To: Design team
Subject: Kick-off, small servo motor

Packaging and gantry machine builders who buy our drives have no small motor from us to go with them. We need a permanent magnet servo motor with a 54 mm flange, an absolute encoder and two swivelling M23 sockets. Plan for 10,000 a year at a factory cost of about €180.

**Performance**
- 0.4 N m at standstill, 1.8 N m peak, up to 9,000 rpm, without a fan in 40 °C air.
- Rotor inertia no more than 0.15 kg cm², because these axes start and stop all day.
- The shaft end takes 90 N sideways and 50 N along the shaft, for 12,000 hours without regreasing.
- Position is known at switch-on over many turns, with no homing run. No brake.

**Fits**
- Machine: pilot 40 j6, four M4 bolts on a 63 mm circle, shaft end 9 k6 × 20 mm.
- Drive: 400 to 480 V supply, bus up to 750 V, 1.5 A continuous, 6.8 A peak. It reads a winding temperature sensor.
- Cables: one for power and one for the encoder, each with an M23 × 1 coupling and a plug up to 28 mm across.

**Room and mass**
- Motors stand side by side at 65 mm pitch with their cables leaving rearward.
- 200 mm long with the shaft, without cable plugs. 110 mm high with plugs fitted. 1.5 kg.

**Use**
- IP65; machines are hosed down.
- Fitters set each cable outlet by hand to face rearward, outward or forward. It must stay there against 1.5 N m of cable drag.
- Sockets get knocked. Service must change one without cutting a lead or opening the winding.

We machine, grind, weld, wind coils and mould plastics in house. Regular suppliers cover sheet metal, stamping, forging, extrusion, sand, investment and die casting, rubber, sintering, circuit boards, heat treatment, plating and painting.

**Design reasoning**

**What the brief turns into**

- Bearings: I place them 80 mm apart, the front one 34.5 mm behind the shaft's end. 90 N there puts 90 × 114.5 / 80 = 129 N on the front bearing and 39 N on the rear one.
- Drive: 6.8 A must give 1.8 N m, so the winding needs at least 0.27 N m/A.
- Room: two 28 mm plugs and their cables must fit within a 65 mm pitch.

**Torque without too much inertia**

1. *Rotor on the output shaft, magnets on its surface.* The core is 20 mm across and the magnets bring it to 25 mm. Core 0.037, magnets 0.052 and the rest about 0.02 make 0.11 kg cm². A 30 mm rotor of the same length would give more torque, but core and magnets grow with the fourth power: 0.089 × 2.07 + 0.02 = 0.20 kg cm², over the limit.

2. *Nine tooth coils, six poles.* A distributed winding has crossing end turns. Tooth coils reach only 5.75 mm past each end of the 35 mm stack, which saves length. The two magnet rows are offset by 10 degrees, half the 20 degree cogging period.

3. *63 turns of 0.335 mm wire.* I estimate 0.30 N m/A, and 1.9 N m at 6.8 A after saturation. At 9,000 rpm the back-EMF is 0.30 / √3 × 942 = 163 V, or about 255 V with the hot winding's resistance and inductance at 6.8 A, well below the roughly 380 V the drive can make from a 400 V supply.

4. *Thin sheets.* The field alternates at 9,000 / 60 × 3 = 450 Hz, so the stator is 100 sheets of 0.35 mm M270-35A, stamped and bonded.

**Getting the heat out**

5. *Stator shrunk into the housing.* Copper loss at 1.5 A is 9 coils × 1.2 ohm × 1.5² = 24 W cold, and about a third more when hot. With no fan it must leave through the housing and flange, so the stack is 0.06 mm larger than its 48 mm bore. At 80 K above room temperature about 0.02 mm remains. At roughly 2 MPa and a friction of 0.15 that holds 38 N m, but the tolerances of bore and stack, which could use it up, are still to be set.

6. *Die-cast aluminium housings.* A main housing milled from bar starts as 0.73 kg of metal, most of it turned to chips; at 10,000 a year and €180 a casting wins. Zinc would cast finer, but I estimate the housings and cover at 0.41 kg in aluminium. In zinc they would weigh about 1.0 kg and take the motor to 1.9 kg.

**A shaft that can be assembled**

7. *Front bearing 6001, fixed; rear bearing 608, sliding.* The 12 mm bore passes over the 11 mm seal track. The 28 mm outside is larger than the 26.5 mm stator bore, so the bearing goes in from the flange. A wave washer preloads the rear one with 30 N. With 50 N of thrust added, the front load is 0.56 × 129 + 1.9 × 80 = 224 N, and (5,100 / 224)³ million turns is about 22,000 h at 9,000 rpm. The bearings run hot on tight seats, so they have C3 clearance and polyurea grease.

8. *Shaft in 42CrMo4.* The weakest loaded section is the 8.6 mm relief at the flange face: 1,800 N mm / 62 mm³ = 29 MPa in bending, or 38 MPa with the shear from 1.8 N m. Tripled for the notch, that is 114 MPa; tempered 42CrMo4 stands about 400 MPa in reversed bending.

9. *Encoder screwed into the shaft's tail.* It is a bought multi-turn optical unit. Fixing its body rigidly as well would make the encoder's bearings fight those of the motor, so a thin spring-steel arm holds it against turning and gives way to run-out.

**Two outlets within a 65 mm pitch**

10. *Sockets abreast, 30 mm apart.* That leaves 2 mm between 28 mm plugs, which measure 58 mm over both; the hoods measure 57.6 mm. In line behind each other, one socket would have to clear the other's 50.9 mm length, and the motor would grow to 218 mm.

11. *Right-angled elbows.* An upright socket would end near 89 mm above the flange's lower edge before any plug is fitted, leaving 21 mm for plug and cable bend. With the outlet lying flat, the hood's top at 98.5 mm is the highest point.

12. *A swivel with friction and stops.* The elbow's neck turns in a base and a snap ring holds it. A tolerance ring that slips at 2 N m keeps the setting. A lug ends the travel at 240 degrees so that the leads aren't overtwisted.

13. *Elbow and hood as separate zinc castings.* With the hood off, the leads are open to reach. Both sockets share base, elbow, hood and barrel, so one set of tools makes 20,000 of each a year. What differs lies inside the barrel: inserts, retainers, pins and the earth spring.

14. *Plastic ahead of the pins.* Walls, keys and a post stand at least 1.2 mm beyond every pin, so a wrong or turned plug stops on plastic.

**Keeping water out and 750 V in**

15. The shaft has a lip seal with its sprung lip outward. O-rings close both housing joints and each socket's base, swivel, hood and barrel.

16. Folded wedges part neighbouring coils, and a sleeve lines the housing round the winding board. The earth pin leads the others and bonds the barrel through a spring; its lead ends on bare metal in the rear housing.

**Leads that come apart**

17. No lead hangs on the stator. Two keyed headers stand on the winding board, and their plugs pass two windows beside the rear bearing. The phase plug is 9.95 mm across its corners and drops through the 10.4 mm neck. A third plug serves the encoder. Each lead has 15 mm to spare for the swivel's twist.

**Making**

- Housings and cover: die-cast, machined, painted.
- Bases, elbows, hoods: zinc die castings, turned or drilled where they fit.
- Shaft: turned, induction hardened under the seal, ground. Barrels: turned brass, nickel-plated.
- Laminations, torque arm, earth spring: stamped.
- Inserts, retainers, end insulators: moulded in glass-filled plastic.
- Slot liners and wedges: laser-cut laminate, creased hot.
- Bought: bearings, seals, encoder, magnets, contacts, plugs, temperature sensor, screws.

**Assembly**

1. Bond the stack; fit liners, end insulators and pins; wind; push in the wedges; add board, sensor and sleeve; impregnate.
2. Warm the main housing and drop the stator in. Fit the front bearing and its circlip.
3. Press the finished rotor in from behind, its end guided by the front bearing. Fit circlip and seal.
4. Screw on the rear housing, then the swivels.
5. Wire and test each hood on the bench, drop its plugs through the neck and screw it down.
6. Plug in the stator leads, fit the encoder and align it to the winding, fit the earth lug, plug in the encoder, close the cover.

For service, two screws free a hood. The cover comes off to reach the encoder's plug. The stator's two plugs lie under the encoder, so for the power socket it comes out too.

**Check against the brief**

| Target | Verdict |
|---|---|
| 0.4 N m without a fan, 40 °C | To be tested at the worst rotor angle, where one phase carries 1.5 × √2 = 2.1 A; that is 24 A/mm², the tightest point |
| 1.8 N m peak | To be tested; estimate 1.9 N m |
| 9,000 rpm on this drive | To be tested; voltage is ample |
| Inertia 0.15 kg cm² | Met, about 0.11 |
| 90 N and 50 N, 12,000 h | Bearing fatigue life about 22,000 h; grease and seal life to be tested |
| Position at switch-on, no brake | Met by the bought encoder; no brake fitted |
| Machine, drive and cable fits | Nominal sizes met: pilot 40, holes on 63, shaft end 9 × 20, M23 × 1; the model is drawn to nominal size, so j6 and k6 must go on the drawings. The drive must accept the KTY84 sensor; plug inserts open; insulation at 750 V to be tested |
| 65 mm pitch | Met, 58 mm over the plugs |
| Length 200 mm | Met, 178.8 mm with outlets rearward |
| Height 110 mm | Met, 98.5 mm |
| Mass 1.5 kg | Met, 1.3 kg |
| IP65 | To be tested |
| Outlet rearward, outward, forward | Met, 240 degrees between stops |
| Holds 1.5 N m | To be tested; ring rated 2 N m, which takes 55 N by hand at the barrel's mouth |
| Socket change without cutting | Met |
| €180 | Not costed; encoder and castings must be quoted before release. Cast housings and shared socket parts serve it |

Trade-offs I accept: an outlet can pass inward across its neighbour only when that one is turned aside; and the encoder must be aligned again after a power socket is changed.

Still open: cable plugs need inserts that match these sockets, so the buyer must name the plugs, or our inserts must change; and the seal runs at 5.2 m/s, so it must be replaced by another type if its life test fails.

design.py (build123d, millimetres) builds the pieces and their assembly, and ends with product, the parts list, where each made piece names the folder of its shop programs. Its other words: bodies: what moves as one, the first standing still; joins: how the copies of a body hold; joints: a tree, each at 0 in the pose drawn; stops: copies that meet at the end of a range; cables: drawn only; order: each copy with the way it comes from, and how far; show: about six seconds of the product at work; stands: false if it is held, hung or bolted down; mounted: what a wall, door or bench holds; in_place: wound, tied or threaded where it sits; yearly: how many are made in a year; spec: the ratings, loads, sizes and flows of such a product; drives: what moves each axis; tools: tool points with their payload. Part 1 of 3:

FILE: design.py
"""Permanent magnet servo motor, 54 mm flange: 0.4 N m, 9,000 rpm, absolute encoder, two swivelling M23 sockets."""

import functools
import math

from build123d import *


# Places along the shaft are x from the flange face. The housings are drawn about the shaft.
DRAFT = 1  # degrees, on the castings
LEAN = math.tan(math.radians(DRAFT))
LEAD = 0.4  # lead-in chamfers
RELIEF_W, RELIEF_DEEP = 0.7, 0.2  # undercuts at shoulders
PRESS = 0.03  # interference of press fits
PLAY = 0.04  # clearance of machined spigots and swivels
GAP = 0.2  # clearance between faces that stay as cast or moulded
CLEARANCE = {2.5: 2.9, 3: 3.4}  # holes for screws
PITCH = {2.5: 0.45, 3: 0.5, 4: 0.7}

# Flange: pilot 40 j6, four M4 bolts on a 63 circle
FLANGE, FLANGE_T, FLANGE_R, FLANGE_EDGE, FLANGE_BACK_R = 54, 6.5, 5, 0.6, 0.8
AXIS_Z = FLANGE / 2
PILOT_D, PILOT_H = 40, 2.5
BOLT_CIRCLE, BOLT_HOLE = 63, 4.5

# Main housing
BODY, BAND, FLUTE_R, BAND_EDGE = 53.4, 34.6, 5, 0.6
JOINT_X, JOINT_EDGE = -90, 0.4  # a chamfer marks each housing joint
MARK_D, MARK_FLOOR_D, MARK_DEEP, MARK_X, MARK_Z = 7.2, 6, 0.4, -12.6, 12.4  # ejector marks
SEAL_D, SEAL_OD, SEAL_W, SEAL_X = 11, 30, 7, -7.5  # shaft seal DIN 3760 AS; the bearing passes clear over its track
FRONT_BEARING, FRONT_BEARING_X = (12, 28, 8, 17.1), -10.5  # 6001: bore, outside, width, inner ring
REAR_BEARING, REAR_BEARING_X = (8, 22, 7, 12.5), -91  # 608
FRONT_SHOULDER_X = FRONT_BEARING_X - FRONT_BEARING[2]
BORE_CLIP_D, BORE_CLIP_T, BORE_CLIP_SLOT = 29.4, 1.2, 1.3  # groove to DIN 472
HUB_D, HUB_X, LIP_D, WEB_X = 35, -21, 24, -4.5  # bearing hub and the cored ring round it
HUB_RIBS, HUB_RIB = 4, 2.4
SHOULDER_D, MOUTH_D = 46.4, 48.5  # before and behind the stator seat

# Rear housing
COLLAR_X, REAR_X = -97.7, -144.3
TUBE_D, REAR_BAND, STEP_R, REAR_EDGE = 51.8, 22, 1, 1.5
TIE_Y, TIE_Z, TIE_SCREW, TIE_LENGTH = 24.2, 15.1, 2.5, 14  # screws into the main housing
SCOOP_R, SCOOP_X, SCOOP_END_R = 3.7, -106.2, 2
SPIGOT_H, SPIGOT_BORE = 4.5, 42.6  # of rear housing and cover
RING_CORD, RING_BORE, RING_GROOVE_W, RING_LAND = 1.5, 46, 2.15, 1  # O-rings on both spigots
WALL_X, WALL_T, REAR_HUB_D, REAR_HUB_X, REAR_LIP_D = -98.7, 3, 28, -90.5, 17  # bearing wall
WAVE_OD, WAVE_ID, WAVE_T, WAVE_H = 21.6, 17.8, 0.3, 1.2  # wave washer, squeezed from 2.1 for 30 N of preload
WAVE_X = REAR_BEARING_X - REAR_BEARING[2] - WAVE_H
ROOM_D, POST_X, POST_AT, POST_R = 46, -136, 21.2, 2.6  # encoder room and its three posts
POST_ANGLES = (90, -90, 0)  # torque arm, torque arm, earth; from the top toward +y
WINDOW_PLAY = 0.5  # round the stator's plugs, where they pass the bearing wall
SWIVELS = ((-122.5, -15), (-111, 15))  # power, encoder
PAD, PAD_R, PAD_Z, PAD_SIDE_Z, PAD_SLOPE, PAD_BLEND = 26.6, 2.5, 32, 24.5, 42, 1
PAD_BORE, PAD_BORE_DEEP, PAD_RING_D, PAD_RING_DEEP = 20, 4.5, 23.8, 1.15
PAD_CORE_D, PAD_WALL = 19.4, 2.8

# Leads in PTFE: phases 0.25 mm2, earth 0.5 mm2 and sensor 0.09 mm2, all for 600 V; encoder 0.09 mm2; and the coils' enamelled wire
POWER_WIRE, SENSOR_WIRE, SIGNAL_WIRE, COIL_WIRE, WIRE_AT = 1.2, 0.9, 0.7, 0.37, 19.4
PHASE_RISES, SENSOR_RISES = (-46, -40.5, -35), (-56, -51)  # where the leads leave the encoder's side for the power socket

# Encoder cover
COVER_T, COVER_EDGE, END_X, CAP_D, CAP_EDGE, CAP_WALL = 3.5, 0.5, -152.5, 48.6, 1.2, 2.2
COVER_Y, COVER_Z, COVER_SCREW, COVER_LENGTH = 14.4, 23.8, 3, 10

# Labels, left blank
LABEL, LABEL_X, LABEL_R, LABEL_T = (46, 31), -66.8, 3, 0.1
PLATE, PLATE_X, PLATE_RIM, PLATE_DEEP = (70, 28), -50, 1.2, 0.3  # rating plate in its recess

# Shaft: end 9 k6 x 20 with a centre hole DIN 332 M3
TIP_D, TIP_X, TIP_CHAMFER = 9, 20, 0.6
TIP_THREAD, TIP_THREAD_DEEP = 3, 9
K5 = 0.008  # interference of the bearing seats
SHAFT_COLLAR_D, CORE_SEAT_D, SHAFT_NECK_D, TAIL_X = 15, 12, 11, -103
SHAFT_CLIP_D, SHAFT_CLIP_T, SHAFT_CLIP_SLOT = 11.5, 1, 1.1  # groove to DIN 471
TAPER_D, TAPER_L, STUB_THREAD, STUB_L = 5.5, 3.6, 4, 6  # encoder seat, taper 1:3
TAIL_CENTRE = 0.8  # depth of the 60 degree centre that lies ahead of that taper and leads into it

# Stator: 9 tooth coils of 63 turns of 0.335 wire in star: 7.4 ohm and 7.7 mH between terminals, 0.30 N m/A, 1.9 N m at 6.8 A
COIL_OHMS, STALL_AMPS = 1.2, 1.5
STACK_X, SHEET, SHEETS = -34, 0.35, 100
STACK = SHEET * SHEETS
STATOR_D, STATOR_BORE, SLOTS, STATOR_CLOCK = 48, 26.5, 9, -47
SHRINK_FIT = 0.06  # the housing, 80 K warmer, takes 0.04 of it back
TOOTH, TOOTH_ROOT, SLOT_FLOOR, SLOT_GAP, SLOT_R = 4.8, 14.8, 20.4, 2, 0.4  # deep tooth tips give the winding its inductance
PEG_AT, PEG_HOLE, PEG_H, PEGS = 21.8, 2, 2, 3
LINER_T, LINER_R, LINER_FLAP = 0.25, 0.3, 2.1  # the flaps reach past the teeth's tips and leave 1.7 for the needle
LINER_OVER = 2.5  # creepage: liners and wedges reach so far into the end insulators
WEDGE_LAP, WEDGE_FIN, WEDGE_TOP = 1.55, 1.2, 19.9  # lap on each flap; width and reach of the fold between two coils
COIL_IN, COIL_OUT, COIL_T, COIL_SEAT, COIL_R = 15.35, 19.7, 2.05, 3.7, 1  # six layers
RIM_D, RIM_IN, RIM_H, GUARD_IN, GUARD_W, GUARD_H = 45.8, 20.2, 7.5, 13.4, 7, 6.1  # end insulator
PIN_AT, PIN_ANGLE, PIN_W, PIN_L, PIN_DEEP, PIN_HOLE = 21.6, 9, 0.8, 7, 4, 1.05  # square terminal pins; their corners bite into the holes
WRAP_W, WRAP_H = 2.4, 1  # room under the board for the wire wrapped on each pin
BOARD_D, BOARD_BORE, BOARD_T, BOARD_HOLE = 46.4, 28, 1.6, 1.3  # winding board
HEAD_SLEEVE_D, HEAD_SLEEVE_T = 47.5, 0.5  # insulates pins and board from the housing
SENSOR_ANGLE, SENSOR_D, SENSOR_HOLE = -20, 4.3, 4.5  # between two winding heads
BOARD_X = STACK_X - STACK - RIM_H

# Stator plugs: two keyed headers stand on the board, for the phases and for the sensor
HEADER_AT, HEADER_ANGLE, HEADER_H, HEADER_WALL, HEADER_DEEP = 17.2, 20, 18, 0.8, 7
HEADER_TAILS, HEADER_TAIL_D, HEADER_HOLE = ((-2.2, -3), (1.3, 0), (-2.2, 3)), 0.8, 1  # U, V, W, staggered: 3 between their lands
PHASE_PLUG, SENSOR_PLUG, WAY_PITCH = (3.8, 9.2, 14.5), (3.8, 6.2, 14.5), 3  # both pass through a swivel's neck

# Rotor: 6 poles in two rows, offset by half a cogging period; it is balanced with dabs of putty
POLES, ROWS, ROW_OFFSET = 6, 2, 10
CORE_D, CORE_SHEET, NIB_W, NIB_H = 20, 0.5, 1.2, 0.6
CORE_SHEETS = round(STACK / CORE_SHEET)
MAGNET_T, MAGNET_ARC, MAGNET_GAP, BANDAGE_T = 2.5, 52, 0.1, 0.25

# Encoder and torque arm
ENCODER_D, ENCODER_X, ENCODER_NOSE, ENCODER_HUB_D, ENCODER_PAD_AT, ENCODER_PAD_H = 36, -104.5, 4, 8, 14.6, 1
PLUG, PLUG_DEEP, PLUG_AT, PLUG_ANGLE, PLUG_PITCH, PLUG_WAYS = (5, 10, 5.6), 2, 8, 43, 1, 8
ARM_T, ARM_EAR, ARM_SCREW, ARM_LENGTH = 0.3, 5, 2.5, 5
ARM_LEAF, ARM_LEAF_AT, ARM_BRACE, ARM_EYE, ARM_BORE, ARM_R = 0.8, 16, 2.6, 10, 5.5, 0.5
LUG_T, LUG_REACH, LUG_BARREL, LUG_ANGLE, EARTH_SCREW, EARTH_LENGTH = 0.75, 9, 3.3, -108, 3, 6
LOCK_WASHER = (3.1, 5.6, 1)  # DIN 7980 M3, pressed flat

# Connector base; its heights and those of the elbow are from the pad, with the barrel toward -x
BASE, BASE_R, BASE_T, DISC_D, DISC_Z, SCALLOP_R = 25.6, 2.6, 5, 25, 7, 2.8
BASE_HOLES, BASE_SCREW, BASE_LENGTH = 20.4, 2.5, 10
BASE_SPIGOT_H, NECK_D, NECK_BORE, NECK_Z = 4, 16, 10.4, -6.8
SWIVEL_RANGE, SWIVEL_START = 240, -54  # from pointing rearward, of the power socket; the other base is turned half round
STOP_IN, STOP_OUT, STOP_H, STOP_SPAN = 8.7, 10.35, 3.3, 45  # stop lug: 115 MPa under 6 N m
SLIP_D, SLIP_W, SLIP_T, SLIP_Z, SLIP_WAVES, SLIP_PRESS = 14.5, 5, 0.2, -2.7, 18, 0.15  # tolerance ring, on the dry side of the O-ring
NECK_RING_BORE, NECK_RING_Z, NECK_SEAL_D, NECK_STEP_Z = 14, 4.9, 16.4, 2.7  # the O-ring's bore is wider, so that the tolerance ring can't score it
SNAP_WIRE, SNAP_D, SNAP_GROOVE_R, SNAP_SEAT = 1.6, 14.4, 1, 0.7
SNAP_Z = SNAP_SEAT - BASE_SPIGOT_H - SNAP_WIRE / math.sqrt(2) - PLAY  # the ring lies in a cone that keeps it in its groove

# Elbow: a collar with two cheeks. The hood lies between them, and its spigot is sealed in the collar
COLLAR_D, COLLAR_Z, ELBOW_Z, ELBOW_TOP, ELBOW_W, ELBOW_EDGE = 23.4, 12.8, 10.3, 33, 26.8, 2
SEAM_X, SEAM_Z, SEAM_R = -6, 20, 15
BACK_R, TONGUE_W, GROOVE_R, GROOVE_FLARE, BOSS_END = 13.6, 14.2, 3, 27, 68
GLAND_D, GLAND_Z, DUCT_D, DUCT_BORE, DUCT_Z, ROOF_Z = 14.4, 10.6, 12, 9.8, 9, 36.5
DUCT_LEAD = 1.1  # the spigot's 20 degree lead-in for its O-ring, to ISO 3601-2
HOOD_SCREW_X, HOOD_SCREW_Y, HOOD_SEAT_Z, HOOD_SCREW, HOOD_LENGTH, NOTCH_R = 3.6, 9.8, 36.5, 3, 10, 3.2
BARREL_Z, NOSE_X, HOOD_TOP, BACK_X = 22.8, -23.3, 39.5, 1
HOOD_ROWS = (  # x, half width, top, bottom, fullness above and below
    (NOSE_X, 12.4, 35.2, 10.3, 2, 2),
    (-21, 12.9, 36.5, 8.7, 2.2, 2.1),
    (-18.5, 13.4, 37.6, 7.7, 2.6, 2.2),
    (-15.5, 13.7, 38.5, 8.6, 3.2, 2.6),
    (-12, 13.8, 39.1, 9.9, 4.1, 3.4),
    (-8, 13.8, 39.4, ELBOW_Z, 5.3, 5),
    (-3.5, 13.7, HOOD_TOP, ELBOW_Z, 6.8, 6.6),
    (BACK_X, BACK_R, HOOD_TOP, ELBOW_Z, 7.6, 7.4),
)
SEAT_D, SEAT_L, SEAT_X = 22.4, 3.8, -13.3  # the bore in which the barrel is sealed, and the floor on which it stops
SEAT_THREAD, SEAT_PITCH, RUN_OUT = 22, 0.75, 1.3  # the barrel screws in with M22 x 0.75
THROAT_D, THROAT_X, THROAT_W, THROAT_HIGH = 15.2, -11, 11.6, 9.45
DOGS, DOG_L = ((0, 120), (130, 40), (230, 40)), 2  # middle from the top, and span: the insert's three dogs in the hood, 35 MPa under 2 N m

# Barrel: coupling thread M23 x 1, with a flat at each side
THREAD_D, THREAD_PITCH, THREAD_X, THREAD_END_X, MOUTH_X, SPOUT_D, BARREL_FLATS = 23, 1, -25, -31.3, -36.3, 21.2, 22
BARREL_CORD = 2  # the ring behind the thread keeps the plug's nut from shaking loose; the barrel's seal lies behind it, inside the hood
BARREL_RING_SEAT = 20.5  # that ring is stretched on
BARREL_NECK, BARREL_LAND, BARREL_GROOVE_W = 20, 0.75, 2  # groove of the barrel's seal
SPOUT_BORE, STOP_BORE, INSERT_D, INSERT_X, BARREL_STOP_T = 19, 17, 18, -26.5, 1.2

# Inserts and contacts
INSERT_T, INSERT_WALL, RETAINER_T = 3, 1.2, 2
SHROUD_D, SHROUD_BORE, SHROUD_H = 16.8, 14.8, 9.4  # its walls and keys meet a plug 1.2 before the earth pin does
CONTACT_COLLAR, FLOAT = 0.8, 0.15  # the contacts float, to find their sockets
POWER_PIN, SIGNAL_PIN = (2, 3.2, 2), (1, 2, 1.5)  # diameters of pin, collar and crimp barrel
PHASE_CRIMP, EARTH_CRIMP, SIGNAL_CRIMP = 0.75, 1.05, 0.45  # bores, which the copper fills to 57%
CRIMP_L, CRIMP_DEEP, CUP_L = 6.5, 3.5, 1.5  # the cup grips the lead's insulation
PIN_REACH, EARTH_REACH = 7, 8.2  # earth makes first and breaks last
POWER_AT, PHASE_ANGLES, EARTH_ANGLE, POWER_PITCH = 5.1, (180, 240, 300), 0, 60  # from the side toward the top
AUX_PLACES = ((5.6, 90), (5.6, 62), (5.6, 118), (2.9, 90), (0, 0))  # sensor, sensor, brake, brake, shield
FENCE_T, FENCE_AT, CELL_R = 0.8, 2.4, 0.6  # walls between the power insert's chambers
SIGNAL_AT, SIGNAL_COUNT = 4.5, 10  # the encoder's contacts
KEY_ANGLES, KEY_W, KEY_AT, SPIKE_D, SPIKE_BORE = (0, 108, 216), 1.6, 6.1, 4.6, 2.6  # three keys and a middle post code the encoder's insert
LEAF_T, LEAF_W, LEAF_R, LEAF_FOOT, LEAF_L, LEAF_TIP, LEAF_BENDS = 0.3, 3.2, 0.6, 2.65, 6.1, 1.2, (77, 40)  # earth spring


def polar(radius, degrees):
    return radius * math.cos(math.radians(degrees)), radius * math.sin(math.radians(degrees))


def corners(a, b):
    return [(a, b), (-a, b), (-a, -b), (a, -b)]


def sector(inner, outer, start, span):
    """Part of a ring."""
    with BuildSketch(mode=Mode.PRIVATE) as ring:
        Circle(outer)
        Circle(inner, mode=Mode.SUBTRACT)
        add(outline((0, 0), *[polar(2 * outer, start + span * k / 4) for k in range(5)]), mode=Mode.INTERSECT)
    return ring.sketch


def outline(*points):
    """A polygon where its points lie, whichever way round they run."""
    area = sum(a[0] * b[1] - a[1] * b[0] for a, b in zip(points, points[1:] + points[:1]))
    with BuildSketch(mode=Mode.PRIVATE) as sketch:
        Polygon(*(points if area > 0 else points[::-1]), align=None)
    return sketch.sketch


def turned(profile, axis=Axis.X):
    """The solid of a closed profile of (place along the axis, diameter)."""
    with BuildPart(mode=Mode.PRIVATE) as solid:
        with BuildSketch(Plane.XY if axis == Axis.X else Plane.XZ):
            add(outline(*[(at, d / 2) if axis == Axis.X else (d / 2, at) for at, d in profile]))
        revolve(axis=axis)
    return solid.part


def filled(profile):
    """An open profile, closed along the axis."""
    return [(profile[0][0], 0), *profile, (profile[-1][0], 0)]


def drilled_depth(size, deep):
    return deep + 3 * PITCH[size]


def tapped_hole(size, deep):
    """A blind tapped hole from z = 0 downward: thread, tap drill and drill point."""
    core, end = size - PITCH[size], drilled_depth(size, deep)
    return turned([(0, 0), (0, size), (-deep, size), (-deep, core), (-end, core), (-end - 0.3 * core, 0)], Axis.Z)


def across(x, toward=1):
    """The plane across the shaft at x: its x points up, and its z along the shaft, forward (1) or rearward (-1)."""
    return Plane((x, 0, 0), (0, 0, 1), (toward, 0, 0))


def near(points, y, z, within=0.6):
    return [p for p in points if math.hypot(abs(p.X) - y, abs(p.Y) - z) < within]


def sharp(wire):
    """The corners of a closed outline."""
    edges = wire.order_edges()
    points = [edge @ 0 for last, edge in zip([edges[-1], *edges], edges) if (last % 1).get_angle(edge % 0) > 1]
    return [v for v in wire.vertices() if any((Vector(v) - p).length < 1e-4 for p in points)]


def drafted(width, height):
    """A rectangle whose top and bottom fall away from the parting line in its middle."""
    w, h = width / 2, height / 2
    return outline((-w, w * LEAN - h), (0, -h), (w, w * LEAN - h), (w, h - w * LEAN), (0, h), (-w, h - w * LEAN))


TIE_DEEP = TIE_LENGTH + COLLAR_X - JOINT_X + 1.2
COVER_DEEP = COVER_LENGTH - COVER_T + 1
BASE_DEEP = BASE_LENGTH - BASE_T + 0.8
HOOD_DEEP = HOOD_LENGTH - HOOD_SEAT_Z + ELBOW_TOP + 1
POST_DEEP = 6.5
BOLTS = corners(*polar(BOLT_CIRCLE / 2, 45))
TIES, COVER_HOLES, BASE_SCREWS = corners(TIE_Y, TIE_Z), corners(COVER_Y, COVER_Z), corners(BASE_HOLES / 2, BASE_HOLES / 2)
POSTS = [(polar(POST_AT, a)[::-1], size) for a, size in zip(POST_ANGLES, (ARM_SCREW, ARM_SCREW, EARTH_SCREW))]


def body_section():
    """Square, with a flute at each corner for the mounting bolt and its key."""
    top = BODY + BAND * LEAN
    with BuildSketch(mode=Mode.PRIVATE) as section:
        add(drafted(BAND, top))
        add(drafted(BODY, BAND + BODY * LEAN))
        fillet(near(section.vertices(), BAND / 2, BAND / 2), FLUTE_R)
        fillet(near(section.vertices(), BAND / 2, BODY / 2) + near(section.vertices(), BODY / 2, BAND / 2), BAND_EDGE)
    return section.sketch


def rear_section():
    """A tube with wide bands above and below and narrow ones at the sides."""
    with BuildSketch(mode=Mode.PRIVATE) as section:
        Circle(TUBE_D / 2)
        add(drafted(BAND, BODY + BAND * LEAN))
        add(drafted(BODY, REAR_BAND + BODY * LEAN))
        fillet(near(section.vertices(), BAND / 2, math.sqrt(TUBE_D**2 - BAND**2) / 2), FLUTE_R)
        fillet(near(section.vertices(), math.sqrt(TUBE_D**2 - REAR_BAND**2) / 2, REAR_BAND / 2), STEP_R)
        fillet(near(section.vertices(), BAND / 2, BODY / 2), REAR_EDGE)
        fillet(near(section.vertices(), BODY / 2, REAR_BAND / 2), BAND_EDGE)
    return section.sketch


def main_housing_body(stock=0):
    """The outside; stock lengthens it at both machined ends."""
    with BuildPart(mode=Mode.PRIVATE) as body:
        with BuildSketch(Plane.YZ.offset(stock)) as flange:
            add(drafted(FLANGE, FLANGE))
            fillet(near(flange.vertices(), FLANGE / 2, FLANGE / 2), FLANGE_R)
        extrude(amount=-stock - FLANGE_T - FLANGE * LEAN)
        with BuildSketch():  # draft on the flange's back
            add(drafted(FLANGE + 2, 2 * FLANGE_T + FLANGE * LEAN).rotate(Axis.Z, 90))
        extrude(amount=FLANGE, both=True, mode=Mode.INTERSECT)
        split(bisect_by=Plane.XZ)  # the parting line
        fillet([e for e in body.edges() if e.bounding_box().max.X < -FLANGE_T / 2 and abs(e.center().Y) > 1], FLANGE_BACK_R)
        mirror(about=Plane.XZ)
        with BuildSketch(Plane.YZ):
            add(body_section())
        extrude(amount=JOINT_X - stock)
        with Locations(*[Plane((MARK_X, -BODY / 2, z), z_dir=(0, -1, 0)) for z in (-MARK_Z, MARK_Z)]):
            Cone(MARK_FLOOR_D / 2, MARK_D / 2, MARK_DEEP, align=(Align.CENTER, Align.CENTER, Align.MAX), mode=Mode.SUBTRACT)
        with BuildSketch(Plane((PLATE_X, BODY / 2, 0), (1, 0, 0), (0, -1, 0))):
            RectangleRounded(*[size + 2 * PLATE_RIM for size in PLATE], LABEL_R + PLATE_RIM)
        extrude(amount=PLATE_DEEP, taper=45, mode=Mode.SUBTRACT)
    return body.part


def hub_ring(stock=0):
    """The cored ring round the bearing hub, with its ribs, up to the stator's shoulder."""
    run = WEB_X - STACK_X
    with BuildPart(mode=Mode.PRIVATE) as ring:
        add(turned([(WEB_X - 1, HUB_D + 0.8), (WEB_X, HUB_D + 2.6), (WEB_X, SHOULDER_D - 2 * run * LEAN - 2), (WEB_X - 1, SHOULDER_D - 2 * run * LEAN), (STACK_X - stock, SHOULDER_D), (STACK_X - stock, 0), (HUB_X, 0), (HUB_X, HUB_D - 1.6), (HUB_X + 0.8, HUB_D)]))
        with BuildSketch(across(HUB_X + 2)):
            with PolarLocations(SHOULDER_D / 2 - 3, HUB_RIBS, start_angle=45):
                Rectangle(10, HUB_RIB)
        extrude(amount=WEB_X - HUB_X, taper=-1.5 * DRAFT, mode=Mode.SUBTRACT)
    return ring.part


FRONT_BORE = [(PILOT_H, SEAL_OD + 2 * LEAD), (PILOT_H - 1, SEAL_OD), (SEAL_X, SEAL_OD), (SEAL_X, FRONT_BEARING[1] + 2 * LEAD), (SEAL_X - LEAD, FRONT_BEARING[1]), (FRONT_SHOULDER_X, FRONT_BEARING[1]), (FRONT_SHOULDER_X, LIP_D), (HUB_X - 1, LIP_D)]
STATOR_SEAT = [(JOINT_X, MOUTH_D + 0.7), (JOINT_X + 0.9, MOUTH_D), (STACK_X - STACK - 2, MOUTH_D), (STACK_X - STACK - 1, STATOR_D), (STACK_X, STATOR_D)]
PILOT = [(PILOT_H, PILOT_D - 2 * LEAD), (PILOT_H - LEAD, PILOT_D), (0, PILOT_D)]


def make_main_housing():
    with BuildPart() as housing:
        add(main_housing_body())
        chamfer(housing.edges().group_by(Axis.X)[-1], FLANGE_EDGE)
        chamfer(housing.edges().group_by(Axis.X)[0], JOINT_EDGE)
        add(turned(filled(PILOT)))
        add(hub_ring(), mode=Mode.SUBTRACT)
        add(turned(filled(FRONT_BORE)), mode=Mode.SUBTRACT)
        add(turned(filled(STATOR_SEAT)), mode=Mode.SUBTRACT)
        with BuildSketch(Plane.YZ.offset(FRONT_BEARING_X)):
            Circle(BORE_CLIP_D / 2)
        extrude(amount=BORE_CLIP_SLOT, mode=Mode.SUBTRACT)
        with BuildSketch(Plane.YZ.offset(STACK_X)):
            Circle(STATOR_D / 2 + RELIEF_DEEP)
        extrude(amount=-RELIEF_W, mode=Mode.SUBTRACT)
        with BuildSketch(Plane.YZ):
            with Locations(*BOLTS):
                Circle(BOLT_HOLE / 2)
        extrude(amount=-FLANGE_T - 1, mode=Mode.SUBTRACT)
        with Locations(*[Plane((JOINT_X, y, z), z_dir=(-1, 0, 0)) for y, z in TIES]):
            add(tapped_hole(TIE_SCREW, TIE_DEEP), mode=Mode.SUBTRACT)
    return housing.part


def spigot(x):
    """From its end to the face at x, with a lead-in."""
    d = MOUTH_D - PLAY
    return [(x + SPIGOT_H, d - 2 * LEAD), (x + SPIGOT_H - LEAD, d), (x, d)]


def ring_groove(x):
    return turned([(x + RING_LAND, RING_BORE), (x + RING_LAND + RING_GROOVE_W, RING_BORE), (x + RING_LAND + RING_GROOVE_W, MOUTH_D), (x + RING_LAND, MOUTH_D)])


def pad(x, y, stock=0):
    """A connector pad: it stands on the top band and overhangs the tube."""
    side, inner, out = math.copysign(1, y), abs(y) - PAD / 2, abs(y) + PAD / 2
    slope = math.tan(math.radians(PAD_SLOPE))
    foot = PAD_SIDE_Z - PAD / 2 * slope
    with BuildPart(mode=Mode.PRIVATE) as block:
        with BuildSketch(Plane.XY.offset(PAD_Z + 2)) as plan:
            add(outline((x - PAD / 2 - PAD * LEAN, side * inner), (x + PAD / 2 + PAD * LEAN, side * inner), (x + PAD / 2, side * out), (x - PAD / 2, side * out)))
            fillet(plan.vertices(), PAD_R)
        extrude(amount=foot - PAD_Z - 3, taper=-0.6 * DRAFT)
        with BuildSketch(Plane.YZ.offset(x)):
            add(outline((0, foot), (y, foot), (side * (out + 1), PAD_SIDE_Z + slope), (side * (out + 1), PAD_Z + stock), (0, PAD_Z + stock + (out * LEAN if stock else 0))))
        extrude(amount=PAD, both=True, mode=Mode.INTERSECT)
        underside = max(block.faces(), key=lambda face: face.normal_at().dot(Vector(0, side * slope, -1)))
        fillet([e for e in underside.edges() if e.center().Z > foot + 1], PAD_BLEND)
    return block.part


def pad_pocket(x, y, above=0):
    """The cored way from a pad down into the encoder room; its floor follows the pad's underside."""
    side, slope = math.copysign(1, y), math.tan(math.radians(PAD_SLOPE))
    floor = lambda at: PAD_SIDE_Z - (abs(y) + PAD / 2 - at) * slope + PAD_WALL / math.cos(math.radians(PAD_SLOPE))
    with BuildPart(mode=Mode.PRIVATE) as pocket:
        with BuildSketch(Plane.XY.offset(PAD_Z + above)):
            with Locations((x, y)):
                Circle(PAD_CORE_D / 2 + above * 1.5 * LEAN)
        extrude(amount=-above - PAD_Z / 2 - 2, taper=1.5 * DRAFT)
        with BuildSketch(Plane.YZ.offset(x)):
            add(outline((side * (BAND / 2 - 0.5), 0), (side * BAND / 2, floor(BAND / 2)), (side * PAD, floor(PAD)), (side * PAD, 0)))
        extrude(amount=PAD, both=True, mode=Mode.SUBTRACT)
    return pocket.part


def scoop():
    """Room for a housing screw's head."""
    with BuildPart(mode=Mode.PRIVATE) as room:
        add(turned(filled([(SCOOP_X, 2 * SCOOP_R), (COLLAR_X, 2 * SCOOP_R)])))
        fillet(room.edges().group_by(Axis.X)[0], SCOOP_END_R)
    return room.part


def rear_housing_body(stock=0, pad_stock=0):
    """The outside; stock lengthens it at both machined ends, and pad_stock raises the pads."""
    with BuildPart(mode=Mode.PRIVATE) as body:
        with BuildSketch(Plane.YZ.offset(JOINT_X)):
            add(rear_section())
        extrude(amount=REAR_X - JOINT_X - stock)
        for x, y in SWIVELS:
            add(pad(x, y, pad_stock))
            fillet(body.new_edges, PAD_BLEND)
        with Locations(*[(0, y, z) for y, z in TIES]):
            add(scoop(), mode=Mode.SUBTRACT)
        with BuildSketch(Plane.YZ.offset(COLLAR_X)):
            add(body_section())
        extrude(amount=JOINT_X - COLLAR_X + stock)
    return body.part


def encoder_room(stock=0):
    """The cored room behind the bearing wall, with its posts."""
    start, run = WALL_X - WALL_T, WALL_X - WALL_T - POST_X
    with BuildPart(mode=Mode.PRIVATE) as room:
        add(turned([(start, 0), (start, ROOM_D - 2 * run * LEAN - 2), (start - 1, ROOM_D - 2 * run * LEAN), (POST_X - stock, ROOM_D), (POST_X - stock, 0)]))
        with BuildSketch(across(POST_X - stock)):
            with PolarLocations(POST_AT + POST_R, 4):
                SlotCenterToCenter(2 * POST_R, 2 * POST_R)
            with Locations((-POST_AT, 0)):
                Circle(4 * POST_R, mode=Mode.SUBTRACT)  # none at the bottom
        extrude(amount=run + stock, taper=-0.6 * DRAFT, mode=Mode.SUBTRACT)
    return room.part


def header_place(angle):
    """Across the shaft, in the frame of the board."""
    return Location(polar(HEADER_AT, angle), angle)


HEADERS = ((HEADER_ANGLE, PHASE_PLUG), (SENSOR_ANGLE, SENSOR_PLUG))


def lead_room(stock=0):
    """The cored ring round the rear hub, and the plugs' windows through the wall."""
    start = JOINT_X + SPIGOT_H + stock
    with BuildPart(mode=Mode.PRIVATE) as room:
        add(turned([(start, 0), (start, SPIGOT_BORE), (WALL_X + 1, SPIGOT_BORE - 0.7), (WALL_X, SPIGOT_BORE - 2.7), (WALL_X, REAR_HUB_D + 2.6), (WALL_X + 1, REAR_HUB_D + 0.6), (REAR_HUB_X + stock, REAR_HUB_D), (REAR_HUB_X + stock, 0)]))
        with BuildSketch(across(WALL_X + 1.5, -1)):
            for angle, (thick, wide, _) in HEADERS:
                with Locations(header_place(STATOR_CLOCK + angle)):
                    RectangleRounded(thick + 2.6 * WINDOW_PLAY, wide + 2.6 * WINDOW_PLAY, 2 * WINDOW_PLAY)
        extrude(amount=WALL_T + 1.5, taper=2 * DRAFT)
    return room.part


REAR_SEAT = [(REAR_HUB_X, REAR_BEARING[1] + 2 * LEAD), (REAR_HUB_X - LEAD, REAR_BEARING[1]), (WAVE_X, REAR_BEARING[1]), (WAVE_X, REAR_LIP_D), (WALL_X - WALL_T - 1, REAR_LIP_D)]
COVER_SEAT = [(REAR_X, MOUTH_D + 0.7), (REAR_X + 0.9, MOUTH_D), (POST_X, MOUTH_D)]


def make_rear_housing():
    with BuildPart() as housing:
        add(rear_housing_body())
        chamfer(housing.edges().group_by(Axis.X)[0], JOINT_EDGE)
        add(turned(filled(spigot(JOINT_X))))
        for hollow in (lead_room(), encoder_room(), ring_groove(JOINT_X), turned(filled(REAR_SEAT)), turned(filled(COVER_SEAT))):
            add(hollow, mode=Mode.SUBTRACT)
        for x, y in SWIVELS:
            add(pad_pocket(x, y), mode=Mode.SUBTRACT)
            with Locations((x, y, PAD_Z)):
                CounterBoreHole(PAD_BORE / 2, PAD_RING_D / 2, PAD_RING_DEEP, PAD_BORE_DEEP)
                with Locations(*BASE_SCREWS):
                    add(tapped_hole(BASE_SCREW, BASE_DEEP), mode=Mode.SUBTRACT)
        with BuildSketch(Plane.YZ.offset(JOINT_X)):
            with Locations(*TIES):
                Circle(CLEARANCE[TIE_SCREW] / 2)
        extrude(amount=COLLAR_X - JOINT_X, mode=Mode.SUBTRACT)
        with Locations(*[Plane((REAR_X, y, z), z_dir=(-1, 0, 0)) for y, z in COVER_HOLES]):
            add(tapped_hole(COVER_SCREW, COVER_DEEP), mode=Mode.SUBTRACT)
        for (y, z), size in POSTS:
            with Locations(Plane((POST_X, y, z), z_dir=(-1, 0, 0))):
                add(tapped_hole(size, POST_DEEP), mode=Mode.SUBTRACT)
    return housing.part


def cover_body(stock=0):
    """Plate and round cap; stock thickens the plate toward the housing."""
    with BuildPart(mode=Mode.PRIVATE) as body:
        with BuildSketch(Plane.YZ.offset(REAR_X + stock)):
            add(rear_section())
        extrude(amount=-COVER_T - stock, taper=DRAFT)
        fillet(body.edges().group_by(Axis.X)[0], COVER_EDGE)
        with BuildSketch(across(REAR_X - COVER_T, -1)):
            Circle(CAP_D / 2)
        extrude(amount=REAR_X - COVER_T - END_X, taper=3 * DRAFT)
        fillet(body.edges().group_by(Axis.X)[0], CAP_EDGE)
        fillet(body.edges().filter_by(GeomType.CIRCLE).filter_by(lambda edge: abs(edge.radius - CAP_D / 2) < 0.01), COVER_EDGE)
    return body.part


def cover_room(stock=0):
    floor = END_X + CAP_WALL
    return turned([(REAR_X + SPIGOT_H + stock, 0), (REAR_X + SPIGOT_H + stock, SPIGOT_BORE + 0.8), (floor + 1, SPIGOT_BORE), (floor, SPIGOT_BORE - 2), (floor, 0)])


def make_encoder_cover():
    with BuildPart() as cover:
        add(cover_body())
        add(turned(filled(spigot(REAR_X))))
        add(ring_groove(REAR_X), mode=Mode.SUBTRACT)
        add(cover_room(), mode=Mode.SUBTRACT)
        with BuildSketch(Plane.YZ.offset(REAR_X)):
            with Locations(*COVER_HOLES):
                Circle(CLEARANCE[COVER_SCREW] / 2)
        extrude(amount=-COVER_T, mode=Mode.SUBTRACT)
    return cover.part


def label(size):
    with BuildPart() as film:
        with BuildSketch():
            RectangleRounded(*size, LABEL_R)
        extrude(amount=LABEL_T)
    return film.part


def make_warning_label():
    return label(LABEL)


def make_rating_plate():
    return label(PLATE)


# The shaft from its tip to the middle of its collar, and from its tail to there
JOURNAL_D, TAIL_D, CORE_FIT_D = FRONT_BEARING[0] + K5, REAR_BEARING[0] + K5, CORE_SEAT_D + PRESS
SHAFT_FRONT = [(TIP_X, TIP_D - 2 * TIP_CHAMFER), (TIP_X - TIP_CHAMFER, TIP_D), (0, TIP_D), (0, SEAL_D - 1), (-1.3, SEAL_D), (SEAL_X - 0.2, SEAL_D), (SEAL_X - 1, JOURNAL_D), (FRONT_SHOULDER_X, JOURNAL_D), (FRONT_SHOULDER_X, SHAFT_COLLAR_D - 2 * LEAD), (FRONT_SHOULDER_X - LEAD, SHAFT_COLLAR_D)]
SHAFT_REAR = [(TAIL_X, TAIL_D - 2 * LEAD), (TAIL_X + LEAD, TAIL_D), (REAR_BEARING_X, TAIL_D), (REAR_BEARING_X, SHAFT_NECK_D - 2 * LEAD), (REAR_BEARING_X + LEAD, SHAFT_NECK_D), (STACK_X - STACK - 3, SHAFT_NECK_D), (STACK_X - STACK - 1, CORE_FIT_D), (STACK_X, CORE_FIT_D), (STACK_X, SHAFT_COLLAR_D - 2 * LEAD), (STACK_X + LEAD, SHAFT_COLLAR_D)]
SHAFT_GROOVES = [  # shoulder, width forward of it, diameter
    (FRONT_BEARING_X, SHAFT_CLIP_SLOT, SHAFT_CLIP_D),
    (0, RELIEF_W, TIP_D - 2 * RELIEF_DEEP),
    (FRONT_SHOULDER_X, RELIEF_W, JOURNAL_D - 2 * RELIEF_DEEP),
    (STACK_X, -RELIEF_W, CORE_FIT_D - 2 * RELIEF_DEEP),
    (REAR_BEARING_X, -RELIEF_W, TAIL_D - 2 * RELIEF_DEEP),
]
TAPER = [(TAIL_X + TAIL_CENTRE, TAPER_D), (TAIL_X + TAIL_CENTRE + TAPER_L, TAPER_D - TAPER_L / 3)]
TIP_SINK, TAIL_SINK = 5.3, TAPER_D + 2 * TAIL_CENTRE * math.tan(math.radians(30))
STUB_DEEP = TAIL_CENTRE + TAPER_L + STUB_L + 1.5


def make_shaft():
    with BuildPart() as shaft:
        add(turned(filled(SHAFT_FRONT + SHAFT_REAR[::-1])))
        for x, width, d in SHAFT_GROOVES:
            with BuildSketch(Plane.YZ.offset(x)):
                Circle(SHAFT_COLLAR_D)
                Circle(d / 2, mode=Mode.SUBTRACT)
            extrude(amount=width, mode=Mode.SUBTRACT)
        with Locations(across(TIP_X)):
            add(tapped_hole(TIP_THREAD, TIP_THREAD_DEEP), mode=Mode.SUBTRACT)
        add(turned([(TIP_X, 0), (TIP_X, TIP_SINK), (TIP_X - TIP_SINK / 2 / math.tan(math.radians(30)), 0)]), mode=Mode.SUBTRACT)
        add(turned(filled([(TAIL_X, TAIL_SINK), *TAPER])), mode=Mode.SUBTRACT)
        with Locations(across(TAIL_X, -1)):
            add(tapped_hole(STUB_THREAD, STUB_DEEP), mode=Mode.SUBTRACT)
    return shaft.part


def beside_tooth(along, off):
    """A point given along and off a tooth's middle line, in the frame of the slot that follows it; the slot lies on +x."""
    c, s = polar(1, 180 / SLOTS)
    return along * c + off * s, off * c - along * s


def slot_side():
    """One side of a slot: mouth, lip, root of the tooth's tip, floor."""
    c, s = polar(1, 180 / SLOTS)
    lip = ((TOOTH_ROOT - SLOT_GAP / 2 * s) / c, -SLOT_GAP / 2)
    return [(STATOR_BORE / 2 - 1, -SLOT_GAP / 2), lip, beside_tooth(TOOTH_ROOT, TOOTH / 2), beside_tooth((SLOT_FLOOR - TOOTH / 2 * s) / c, TOOTH / 2)]


def slot_outline():
    side = slot_side()
    with BuildSketch(mode=Mode.PRIVATE) as slot:
        add(outline(*side, *[(x, -y) for x, y in side[::-1]]))
        fillet([v for v in slot.vertices() if v.X > STATOR_BORE / 2], SLOT_R)
    return slot.sketch


def make_stator_lamination():
    with BuildPart() as sheet:
        with BuildSketch():
            Circle((STATOR_D + SHRINK_FIT) / 2)
            Circle(STATOR_BORE / 2, mode=Mode.SUBTRACT)
            with PolarLocations(0, SLOTS, start_angle=180 / SLOTS):
                add(slot_outline(), mode=Mode.SUBTRACT)
            with PolarLocations(PEG_AT, PEGS):
                Circle(PEG_HOLE / 2, mode=Mode.SUBTRACT)
        extrude(amount=SHEET)
    return sheet.part


def liner_side(inset):
    """One side of a slot liner, inset from the iron: flap's end, root, floor."""
    c, s = polar(1, 180 / SLOTS)
    flank = TOOTH / 2 + inset
    return [beside_tooth(TOOTH_ROOT + inset, TOOTH / 2 + LINER_FLAP), beside_tooth(TOOTH_ROOT + inset, flank), beside_tooth((SLOT_FLOOR - inset - flank * s) / c, flank)]


LINER_L = STACK + 2 * LINER_OVER


def make_slot_liner():
    with BuildPart() as liner:
        with BuildSketch():
            with BuildLine():
                ends = []
                for inset in (0, LINER_T):
                    side = liner_side(inset)
                    FilletPolyline(*side, *[(x, -y) for x, y in side[::-1]], radius=LINER_R + LINER_T - inset)
                    ends.append(side[0])
                Line(*ends)
                Line(*[(x, -y) for x, y in ends])
            make_face()
        extrude(amount=LINER_L, dir=(0, 0, 1))
    return liner.part


def wedge_side():
    """The middle line of one half of a slot wedge: the wing's tip, its corner, and the start of the fold."""
    c, s = polar(1, 180 / SLOTS)
    along, leg = TOOTH_ROOT + 1.5 * LINER_T, (WEDGE_FIN - LINER_T) / 2
    return [beside_tooth(along, TOOTH / 2 + LINER_FLAP - WEDGE_LAP), ((along - leg * s) / c, -leg), (WEDGE_TOP - WEDGE_FIN / 2, -leg)]


def make_slot_wedge():
    """It closes a slot after winding: the wings lie between coils and liner flaps, and the fold parts the two phases."""
    side = wedge_side()
    with BuildPart() as wedge:
        with BuildSketch():
            with BuildLine():
                for way in (1, -1):
                    FilletPolyline(*[(x, way * y) for x, y in side], radius=LINER_R + LINER_T / 2)
                CenterArc((side[-1][0], 0), -side[-1][1], -90, 180)
            trace(line_width=LINER_T)
        extrude(amount=LINER_L, dir=(0, 0, 1))
    return wedge.part


SADDLE = TOOTH + 2 * LINER_T
PIN_ANGLES = [360 / SLOTS * k + side * PIN_ANGLE for k in range(SLOTS) for side in (-1, 1)]
PINS = [polar(PIN_AT, a) for a in PIN_ANGLES]


def liner_pockets():
    with BuildPart(mode=Mode.PRIVATE) as pockets:
        with BuildSketch():
            with PolarLocations(0, SLOTS, start_angle=180 / SLOTS):
                add(slot_outline())
            offset(amount=GAP / 4, kind=Kind.INTERSECTION)
        extrude(amount=LINER_OVER + GAP / 2)
    return pockets.part


def make_end_insulator():
    with BuildPart() as tooth:
        with BuildSketch(Plane.YZ.offset(GUARD_IN + 0.5)) as saddle:
            Rectangle(SADDLE, COIL_SEAT, align=(Align.CENTER, Align.MIN))
            fillet(saddle.vertices().group_by(Axis.Y)[-1], COIL_R)
        extrude(amount=RIM_IN - GUARD_IN)
        # The guard keeps the turns out of the bore; its nose leaves a way for the wedges on both sides
        for start, end, width in ((GUARD_IN, TOOTH_ROOT + LINER_T, GUARD_W), (GUARD_IN + 0.3, COIL_IN, TOOTH)):
            with BuildSketch():
                with Locations((start, 0)):
                    RectangleRounded(end - start - GAP / 4, width, 0.3, align=(Align.MIN, Align.CENTER))
            extrude(amount=GUARD_H, taper=DRAFT)
    with BuildPart() as insulator:
        with BuildSketch():
            Circle(RIM_D / 2)
        extrude(amount=RIM_H, taper=0.6 * DRAFT)
        with BuildSketch():
            RegularPolygon(RIM_IN, SLOTS, major_radius=False, rotation=180 / SLOTS)
        extrude(amount=RIM_H, taper=-0.6 * DRAFT, mode=Mode.SUBTRACT)
        with PolarLocations(0, SLOTS):
            add(tooth.part)
        add(liner_pockets(), mode=Mode.SUBTRACT)
        with BuildSketch():
            with PolarLocations(PEG_AT, PEGS):
                Circle((PEG_HOLE - GAP / 2) / 2)
        extrude(amount=-PEG_H)
        chamfer(insulator.edges().group_by(Axis.Z)[0], 0.3)
        with BuildSketch(Plane.XY.offset(RIM_H)):
            with Locations(*[Location(polar(PIN_AT, a), a) for a in PIN_ANGLES]):
                Rectangle(2 * WRAP_W, WRAP_W)
        extrude(amount=-WRAP_H, mode=Mode.SUBTRACT)
        with Locations(*[(x, y, RIM_H) for x, y in PINS]):
            Hole(PIN_HOLE / 2, PIN_DEEP)
    return insulator.part


def make_coil():
    """The turns on one tooth, as one body"""
    with BuildPart() as coil:
        with BuildSketch(Plane.YZ.offset(COIL_IN)):
            with Locations((0, STACK / 2)):
                RectangleRounded(SADDLE + 2 * COIL_T, STACK + 2 * (COIL_SEAT + COIL_T), COIL_R + COIL_T)
                RectangleRounded(SADDLE, STACK + 2 * COIL_SEAT, COIL_R, mode=Mode.SUBTRACT)
        extrude(amount=COIL_OUT - COIL_IN)
    return coil.part


def make_terminal_pin():
    with BuildPart() as pin:
        Box(PIN_W, PIN_W, PIN_L, align=(Align.CENTER, Align.CENTER, Align.MIN))
        chamfer(pin.edges().filter_by(Axis.Z, reverse=True), 0.3 * PIN_W)
    return pin.part


HEADER_PADS = [tuple((header_place(HEADER_ANGLE) * Pos(*tail)).position)[:2] for tail in HEADER_TAILS]


def make_winding_board():
    with BuildPart() as board:
        with BuildSketch():
            Circle(BOARD_D / 2)
            Circle(BOARD_BORE / 2, mode=Mode.SUBTRACT)
            with Locations(*PINS):
                Circle(BOARD_HOLE / 2, mode=Mode.SUBTRACT)
            with Locations(*HEADER_PADS):
                Circle(HEADER_HOLE / 2, mode=Mode.SUBTRACT)
            with Locations(polar(HEADER_AT, SENSOR_ANGLE)):
                Circle(SENSOR_HOLE / 2, mode=Mode.SUBTRACT)
        extrude(amount=BOARD_T)
    return board.part


HEAD_SLEEVE_L = STACK_X - STACK - JOINT_X - SPIGOT_H - GAP


def make_head_sleeve():
    """It reaches from the stack to the rear housing's spigot: 6 mm and more from any pin or land to bare metal."""
    with BuildPart() as sleeve:
        with BuildSketch():
            Circle(HEAD_SLEEVE_D / 2)
            Circle(HEAD_SLEEVE_D / 2 - HEAD_SLEEVE_T, mode=Mode.SUBTRACT)
        extrude(amount=HEAD_SLEEVE_L)
    return sleeve.part


def plug_plan(size, over=0):
    """Keyed by one cut corner."""
    a, b = (size[0] + over) / 2, (size[1] + over) / 2
    return outline((a, b), (1 - a, b), (-a, b - 1), (-a, -b), (a, -b))


def keyed_plug(size):
    with BuildPart() as plug:
        with BuildSketch():
            add(plug_plan(size, PRESS))
        extrude(amount=size[2])
        chamfer(plug.edges().group_by(Axis.Z)[0], 0.3)
    return plug.part


def header(size):
    """The shroud for a plug of that size, with a lead-in; its contacts stay undrawn."""
    with BuildPart(mode=Mode.PRIVATE) as shroud:
        with BuildSketch():
            RectangleRounded(size[0] + 2 * HEADER_WALL, size[1] + 2 * HEADER_WALL, HEADER_WALL / 2)
        extrude(amount=HEADER_H)
        with BuildSketch(Plane.XY.offset(HEADER_H)):
            add(plug_plan(size))
        extrude(amount=-HEADER_DEEP, mode=Mode.SUBTRACT)
        chamfer(shroud.faces().sort_by(Axis.Z)[-1].inner_wires()[0].edges(), LEAD)
    return shroud.part


def make_phase_header():
    with BuildPart() as body:
        add(header(PHASE_PLUG))
        with BuildSketch():
            with Locations(*HEADER_TAILS):
                Circle(HEADER_TAIL_D / 2)
        extrude(amount=-BOARD_T)
    return body.part


def make_temperature_sensor():
    """A double-insulated probe under a header of its own, so no copper of the board belongs to it.
    Its tip is drawn with the heat-conducting epoxy that beds it between two winding heads and runs down beside the wedge"""
    stack_end, wings = -RIM_H - BOARD_T, wedge_side()[1][0] + 2 * LINER_T - HEADER_AT
    with BuildPart() as sensor:
        add(header(SENSOR_PLUG))
        with BuildSketch():
            Circle(SENSOR_D / 2)
        extrude(amount=stack_end)
        with Locations(*[Location((-HEADER_AT, 0, stack_end - STACK), (0, 0, side * 180 / SLOTS)) for side in (-1, 1)]):
            add(make_coil(), mode=Mode.SUBTRACT)
        with BuildSketch(Plane.XY.offset(stack_end)):
            Rectangle(2 * SENSOR_D, WEDGE_FIN + PLAY)
            with Locations((wings, 0)):
                Rectangle(SENSOR_D, SENSOR_D, align=(Align.MAX, Align.CENTER))
        extrude(amount=LINER_OVER + GAP / 2, mode=Mode.SUBTRACT)
    return sensor.part


def make_phase_plug():
    return keyed_plug(PHASE_PLUG)


def make_sensor_plug():
    return keyed_plug(SENSOR_PLUG)


def make_rotor_lamination():
    with BuildPart() as sheet:
        with BuildSketch():
            Circle(CORE_D / 2)
            with PolarLocations(CORE_D / 2, POLES, start_angle=180 / POLES):
                Rectangle(2 * NIB_H, NIB_W)  # nibs place the magnets
            Circle(CORE_SEAT_D / 2, mode=Mode.SUBTRACT)
        extrude(amount=CORE_SHEET)
    return sheet.part


def make_magnet():
    with BuildPart() as magnet:
        with BuildSketch():
            Circle(CORE_D / 2 + MAGNET_T)
            Circle(CORE_D / 2, mode=Mode.SUBTRACT)
            add(outline((0, 0), polar(CORE_D, -MAGNET_ARC / 2), polar(CORE_D, MAGNET_ARC / 2)), mode=Mode.INTERSECT)
        extrude(amount=STACK / ROWS - MAGNET_GAP)
    return magnet.part


def make_bandage():
    d = CORE_D + 2 * MAGNET_T
    return turned([(0, d), (0, d + 2 * BANDAGE_T), (STACK, d + 2 * BANDAGE_T), (STACK, d)], Axis.Z)


# Encoder: its z runs rearward from the shaft's tail

ENCODER_FRONT, ENCODER_TOP = TAIL_X - ENCODER_X, TAIL_X - POST_X
ENCODER_BACK = ENCODER_TOP - ENCODER_PAD_H
ENCODER_PADS = [(ENCODER_PAD_AT, 0), (-ENCODER_PAD_AT, 0)]
ARM_EARS = [(0, POST_AT), (0, -POST_AT)]
PLUG_PLACE = Rot(0, 0, PLUG_ANGLE) * Pos(PLUG_AT, 0, ENCODER_BACK - PLUG_DEEP)

def make_encoder_body():
    with BuildPart() as body:
        add(turned([(ENCODER_FRONT, ENCODER_HUB_D + 0.1), (ENCODER_FRONT, ENCODER_D - ENCODER_NOSE), (ENCODER_FRONT + ENCODER_NOSE, ENCODER_D), (ENCODER_BACK, ENCODER_D), (ENCODER_BACK, ENCODER_HUB_D + 0.1)], Axis.Z))
        with BuildSketch(Plane.XY.offset(ENCODER_BACK)):
            with Locations(*ENCODER_PADS):
                Circle(ARM_EAR / 2)
        extrude(amount=ENCODER_PAD_H)
        with Locations(*[(x, y, ENCODER_TOP) for x, y in ENCODER_PADS]):
            Hole(ARM_SCREW / 2, POST_DEEP)
        with BuildSketch(Plane(PLUG_PLACE)):
            add(plug_plan(PLUG))
        extrude(amount=PLUG_DEEP, mode=Mode.SUBTRACT)
    return body.part


def make_encoder_shaft():
    with BuildPart() as shaft:
        end = -TAIL_CENTRE - TAPER_L
        stub = [(end - STUB_L, STUB_THREAD - 0.8), (end - STUB_L + LEAD, STUB_THREAD), (end, STUB_THREAD), (end, TAPER[1][1]), (-TAIL_CENTRE, TAPER_D)]
        add(turned(filled([*stub, (0.6, TAPER_D), (0.6, ENCODER_HUB_D), (ENCODER_BACK, ENCODER_HUB_D)]), Axis.Z))
        with BuildSketch(Plane.XY.offset(ENCODER_BACK)):
            RegularPolygon(2, 6, major_radius=False)  # for a 4 mm key
        extrude(amount=-4, mode=Mode.SUBTRACT)
    return shaft.part


def make_encoder_plug():
    return keyed_plug(PLUG)


def make_torque_arm():
    """Four leaves at right angles, two from the housing's ears and two from the encoder's pads, meet at the ends of a floating brace.
    Run-out only bends the leaves (33 to 56 N/mm across the shaft); torque pulls along leaves and brace (500 N m/rad)."""
    x, y = ENCODER_PAD_AT, ARM_LEAF_AT
    with BuildPart() as arm:
        with BuildSketch() as flat:
            SlotCenterPoint((0, 0), (x - ARM_LEAF, ARM_LEAF - y), ARM_BRACE)
            Circle(ARM_EYE / 2)
            for way in (1, -1):
                for start in ((x, 0), (0, -y)):
                    with Locations((way * (start[0] + x) / 2, way * (start[1] - y) / 2)):
                        Rectangle(x - start[0] + ARM_LEAF, y + start[1] + ARM_LEAF)
                with Locations((0, way * (y - ARM_LEAF / 2 + POST_AT) / 2)):
                    Rectangle(ARM_EAR, POST_AT - y + ARM_LEAF / 2)
            with Locations(*ENCODER_PADS, *ARM_EARS):
                Circle(ARM_EAR / 2)
            fillet(sharp(flat.face().outer_wire()), ARM_R)
            with Locations(*ENCODER_PADS, *ARM_EARS):
                Circle(CLEARANCE[ARM_SCREW] / 2, mode=Mode.SUBTRACT)
            Circle(ARM_BORE / 2, mode=Mode.SUBTRACT)  # for the key that screws the encoder in
        extrude(amount=ARM_T)
    return arm.part


def make_earth_lug():
    with BuildPart() as lug:
        with BuildSketch():
            Circle(2.85)
            Rectangle(LUG_REACH / 2, LUG_BARREL - 0.5, align=(Align.MIN, Align.CENTER))
            Circle(1.6, mode=Mode.SUBTRACT)
        extrude(amount=LUG_T)
        with BuildSketch(Plane.YZ.offset(LUG_REACH)):
            with Locations((0, LUG_BARREL / 2)):
                Circle(LUG_BARREL / 2)
                Circle(LUG_BARREL / 2 - LUG_T - 0.05, mode=Mode.SUBTRACT)
        extrude(amount=-LUG_REACH / 2 - 0.3)
    return lug.part


# Connector


def base_body(stock=0):
    """Flange, disc and stop lug; stock lies under the flange."""
    with BuildPart(mode=Mode.PRIVATE) as body:
        with BuildSketch(Plane.XY.offset(-stock)):
            RectangleRounded(BASE, BASE, BASE_R)
        extrude(amount=BASE_T + stock, taper=DRAFT)
        with BuildSketch(Plane.XY.offset(BASE_T)):
            Circle(DISC_D / 2)
            with Locations(*BASE_SCREWS):
                Circle(SCALLOP_R, mode=Mode.SUBTRACT)
        extrude(amount=DISC_Z - BASE_T, taper=DRAFT)
        with BuildSketch(Plane.XY.offset(DISC_Z)):
            add(sector(STOP_IN, STOP_OUT, -STOP_SPAN / 2, STOP_SPAN))
        extrude(amount=STOP_H, taper=DRAFT)
    return body.part


BASE_SPIGOT = [(-BASE_SPIGOT_H, PAD_BORE - PLAY - 2 * LEAD), (LEAD - BASE_SPIGOT_H, PAD_BORE - PLAY), (0, PAD_BORE - PLAY)]
BASE_BORE = [(-BASE_SPIGOT_H, NECK_D + 2 * SNAP_SEAT), (SNAP_SEAT - BASE_SPIGOT_H, NECK_D), (NECK_STEP_Z - LEAD, NECK_D), (NECK_STEP_Z, NECK_SEAL_D), (DISC_Z - 2 * LEAD, NECK_SEAL_D), (DISC_Z, NECK_SEAL_D + 2 * LEAD)]


def make_connector_base():
    with BuildPart() as base:
        add(base_body())
        add(turned(filled(BASE_SPIGOT), Axis.Z))
        add(turned(filled(BASE_BORE), Axis.Z), mode=Mode.SUBTRACT)
        with Locations(*BASE_SCREWS):
            Hole(CLEARANCE[BASE_SCREW] / 2)
    return base.part


def seam(gap=0):
    """What lies behind and under the seam between elbow and hood."""
    x = SEAM_X - gap
    crown = (x + SEAM_R - math.sqrt(SEAM_R**2 - (ELBOW_TOP - SEAM_Z) ** 2), ELBOW_TOP)
    with BuildPart(mode=Mode.PRIVATE) as room:
        with BuildSketch(Plane.XZ):
            with BuildLine():
                flank = Line((x - SEAM_Z * LEAN, 0), (x, SEAM_Z))
                TangentArc(flank @ 1, crown, tangent=flank % 1)
                Polyline(crown, (2 * BACK_R, ELBOW_TOP), (2 * BACK_R, 0), flank @ 0)
            make_face()
        extrude(amount=2 * BACK_R, both=True)
    return room.part


def grooves(z, height):
    """Two upright grooves let a driver reach the base's screws; each runs out round the boss of a hood screw."""
    at, screw = BASE_HOLES / 2, Vector(HOOD_SCREW_X, HOOD_SCREW_Y)
    side = Vector(at, at) + Vector(polar(GROOVE_R, 180 + GROOVE_FLARE))
    boss = (side - screw).dot(Vector(polar(1, GROOVE_FLARE)))
    start, end = (screw + Vector(polar(boss, a)) for a in (GROOVE_FLARE, BOSS_END))
    with BuildSketch(mode=Mode.PRIVATE) as plan:
        with BuildLine():
            Polyline(end, end + Vector(polar(2 * GROOVE_R, 90 + BOSS_END)), (2 * at, 2 * at), (2 * at, at - GROOVE_R), (at, at - GROOVE_R), (at, at), side, start)
            RadiusArc(start, end, -boss)
        make_face()
        with Locations((at, at)):
            Circle(GROOVE_R)
        mirror(about=Plane.XZ)
    return extrude(plan.sketch.moved(Pos(0, 0, z)), amount=abs(height), dir=(0, 0, math.copysign(1, height)), taper=-0.6 * DRAFT, mode=Mode.PRIVATE)


ELBOW_PARTING = ELBOW_Z + ELBOW_EDGE
HOOD_SCREWS = [(HOOD_SCREW_X, side * HOOD_SCREW_Y) for side in (-1, 1)]


def elbow_body(stock=0):
    """A round collar and two cheeks with the screw bosses; stock lies under the collar."""
    with BuildPart(mode=Mode.PRIVATE) as collar:
        add(turned(filled([(DISC_Z - stock, COLLAR_D - 0.2), (ELBOW_PARTING, COLLAR_D), (ELBOW_TOP, COLLAR_D - 0.5)]), Axis.Z))
        add(seam() + Cylinder(COLLAR_D, 2 * COLLAR_Z, mode=Mode.PRIVATE), mode=Mode.INTERSECT)
    with BuildPart(mode=Mode.PRIVATE) as body:
        with BuildSketch(Plane.XY.offset(ELBOW_Z)):
            with Locations((BACK_X, 0)):
                Rectangle(BACK_R, ELBOW_W, align=(Align.MAX, Align.CENTER))
                Circle(ELBOW_W / 2)
        extrude(amount=ELBOW_TOP - ELBOW_Z, taper=0.6 * DRAFT)
        fillet([e for e in body.edges().group_by(Axis.Z)[0] if e.center().X > 2 * BACK_X - BACK_R], ELBOW_EDGE)
        add(seam(), mode=Mode.INTERSECT)
        with Locations((BACK_R, 0, 0)):  # the hood's tongue lies here
            Box(BACK_R, TONGUE_W + 1.4, 3 * ELBOW_TOP, mode=Mode.SUBTRACT)
        add(collar.part)
        for toward in (1, -1):
            add(grooves(ELBOW_PARTING, toward * ELBOW_TOP), mode=Mode.SUBTRACT)
        add(spine(GLAND_D, COLLAR_Z), mode=Mode.SUBTRACT)
    return body.part


def spine(width, z):
    """The hood's middle, or its room between the cheeks: round behind, and wider toward the top."""
    with BuildPart(mode=Mode.PRIVATE) as solid:
        with BuildSketch(Plane.XY.offset(z)):
            SlotCenterPoint((-COLLAR_D / 2, 0), (0, 0), width)
        extrude(amount=HOOD_TOP - z, taper=-0.8 * DRAFT)
    return solid.part


def stop_track(stock=0):
    """The base's lug runs in it."""
    with BuildPart(mode=Mode.PRIVATE) as track:
        with BuildSketch(Plane.XY.offset(DISC_Z - stock)):
            add(sector(STOP_IN - GAP, STOP_OUT + GAP, -SWIVEL_START - SWIVEL_RANGE - STOP_SPAN / 2, SWIVEL_RANGE + STOP_SPAN))
        extrude(amount=STOP_H + GAP + stock, taper=DRAFT)
    return track.part


NECK = [(NECK_Z, NECK_D - PLAY - 1), (NECK_Z + 0.8, NECK_D - PLAY), (NECK_STEP_Z, NECK_D - PLAY), (NECK_STEP_Z + LEAD, NECK_SEAL_D - PLAY), (DISC_Z, NECK_SEAL_D - PLAY)]
NECK_WAY = [(NECK_Z, NECK_BORE + 1.6), (NECK_Z + LEAD, NECK_BORE + 0.7), (DUCT_Z - 2 * GAP, NECK_BORE)]
GLAND = [(DUCT_Z - 2 * GAP, DUCT_D + GAP - 4 * LEAN), (GLAND_Z, DUCT_D + GAP), (GLAND_Z, GLAND_D - 4 * LEAN), (COLLAR_Z, GLAND_D)]
NECK_GROOVES = [(NECK_RING_Z - RING_GROOVE_W / 2, RING_GROOVE_W, NECK_RING_BORE), (SLIP_Z, SLIP_W + GAP / 2, SLIP_D)]  # from, width, diameter
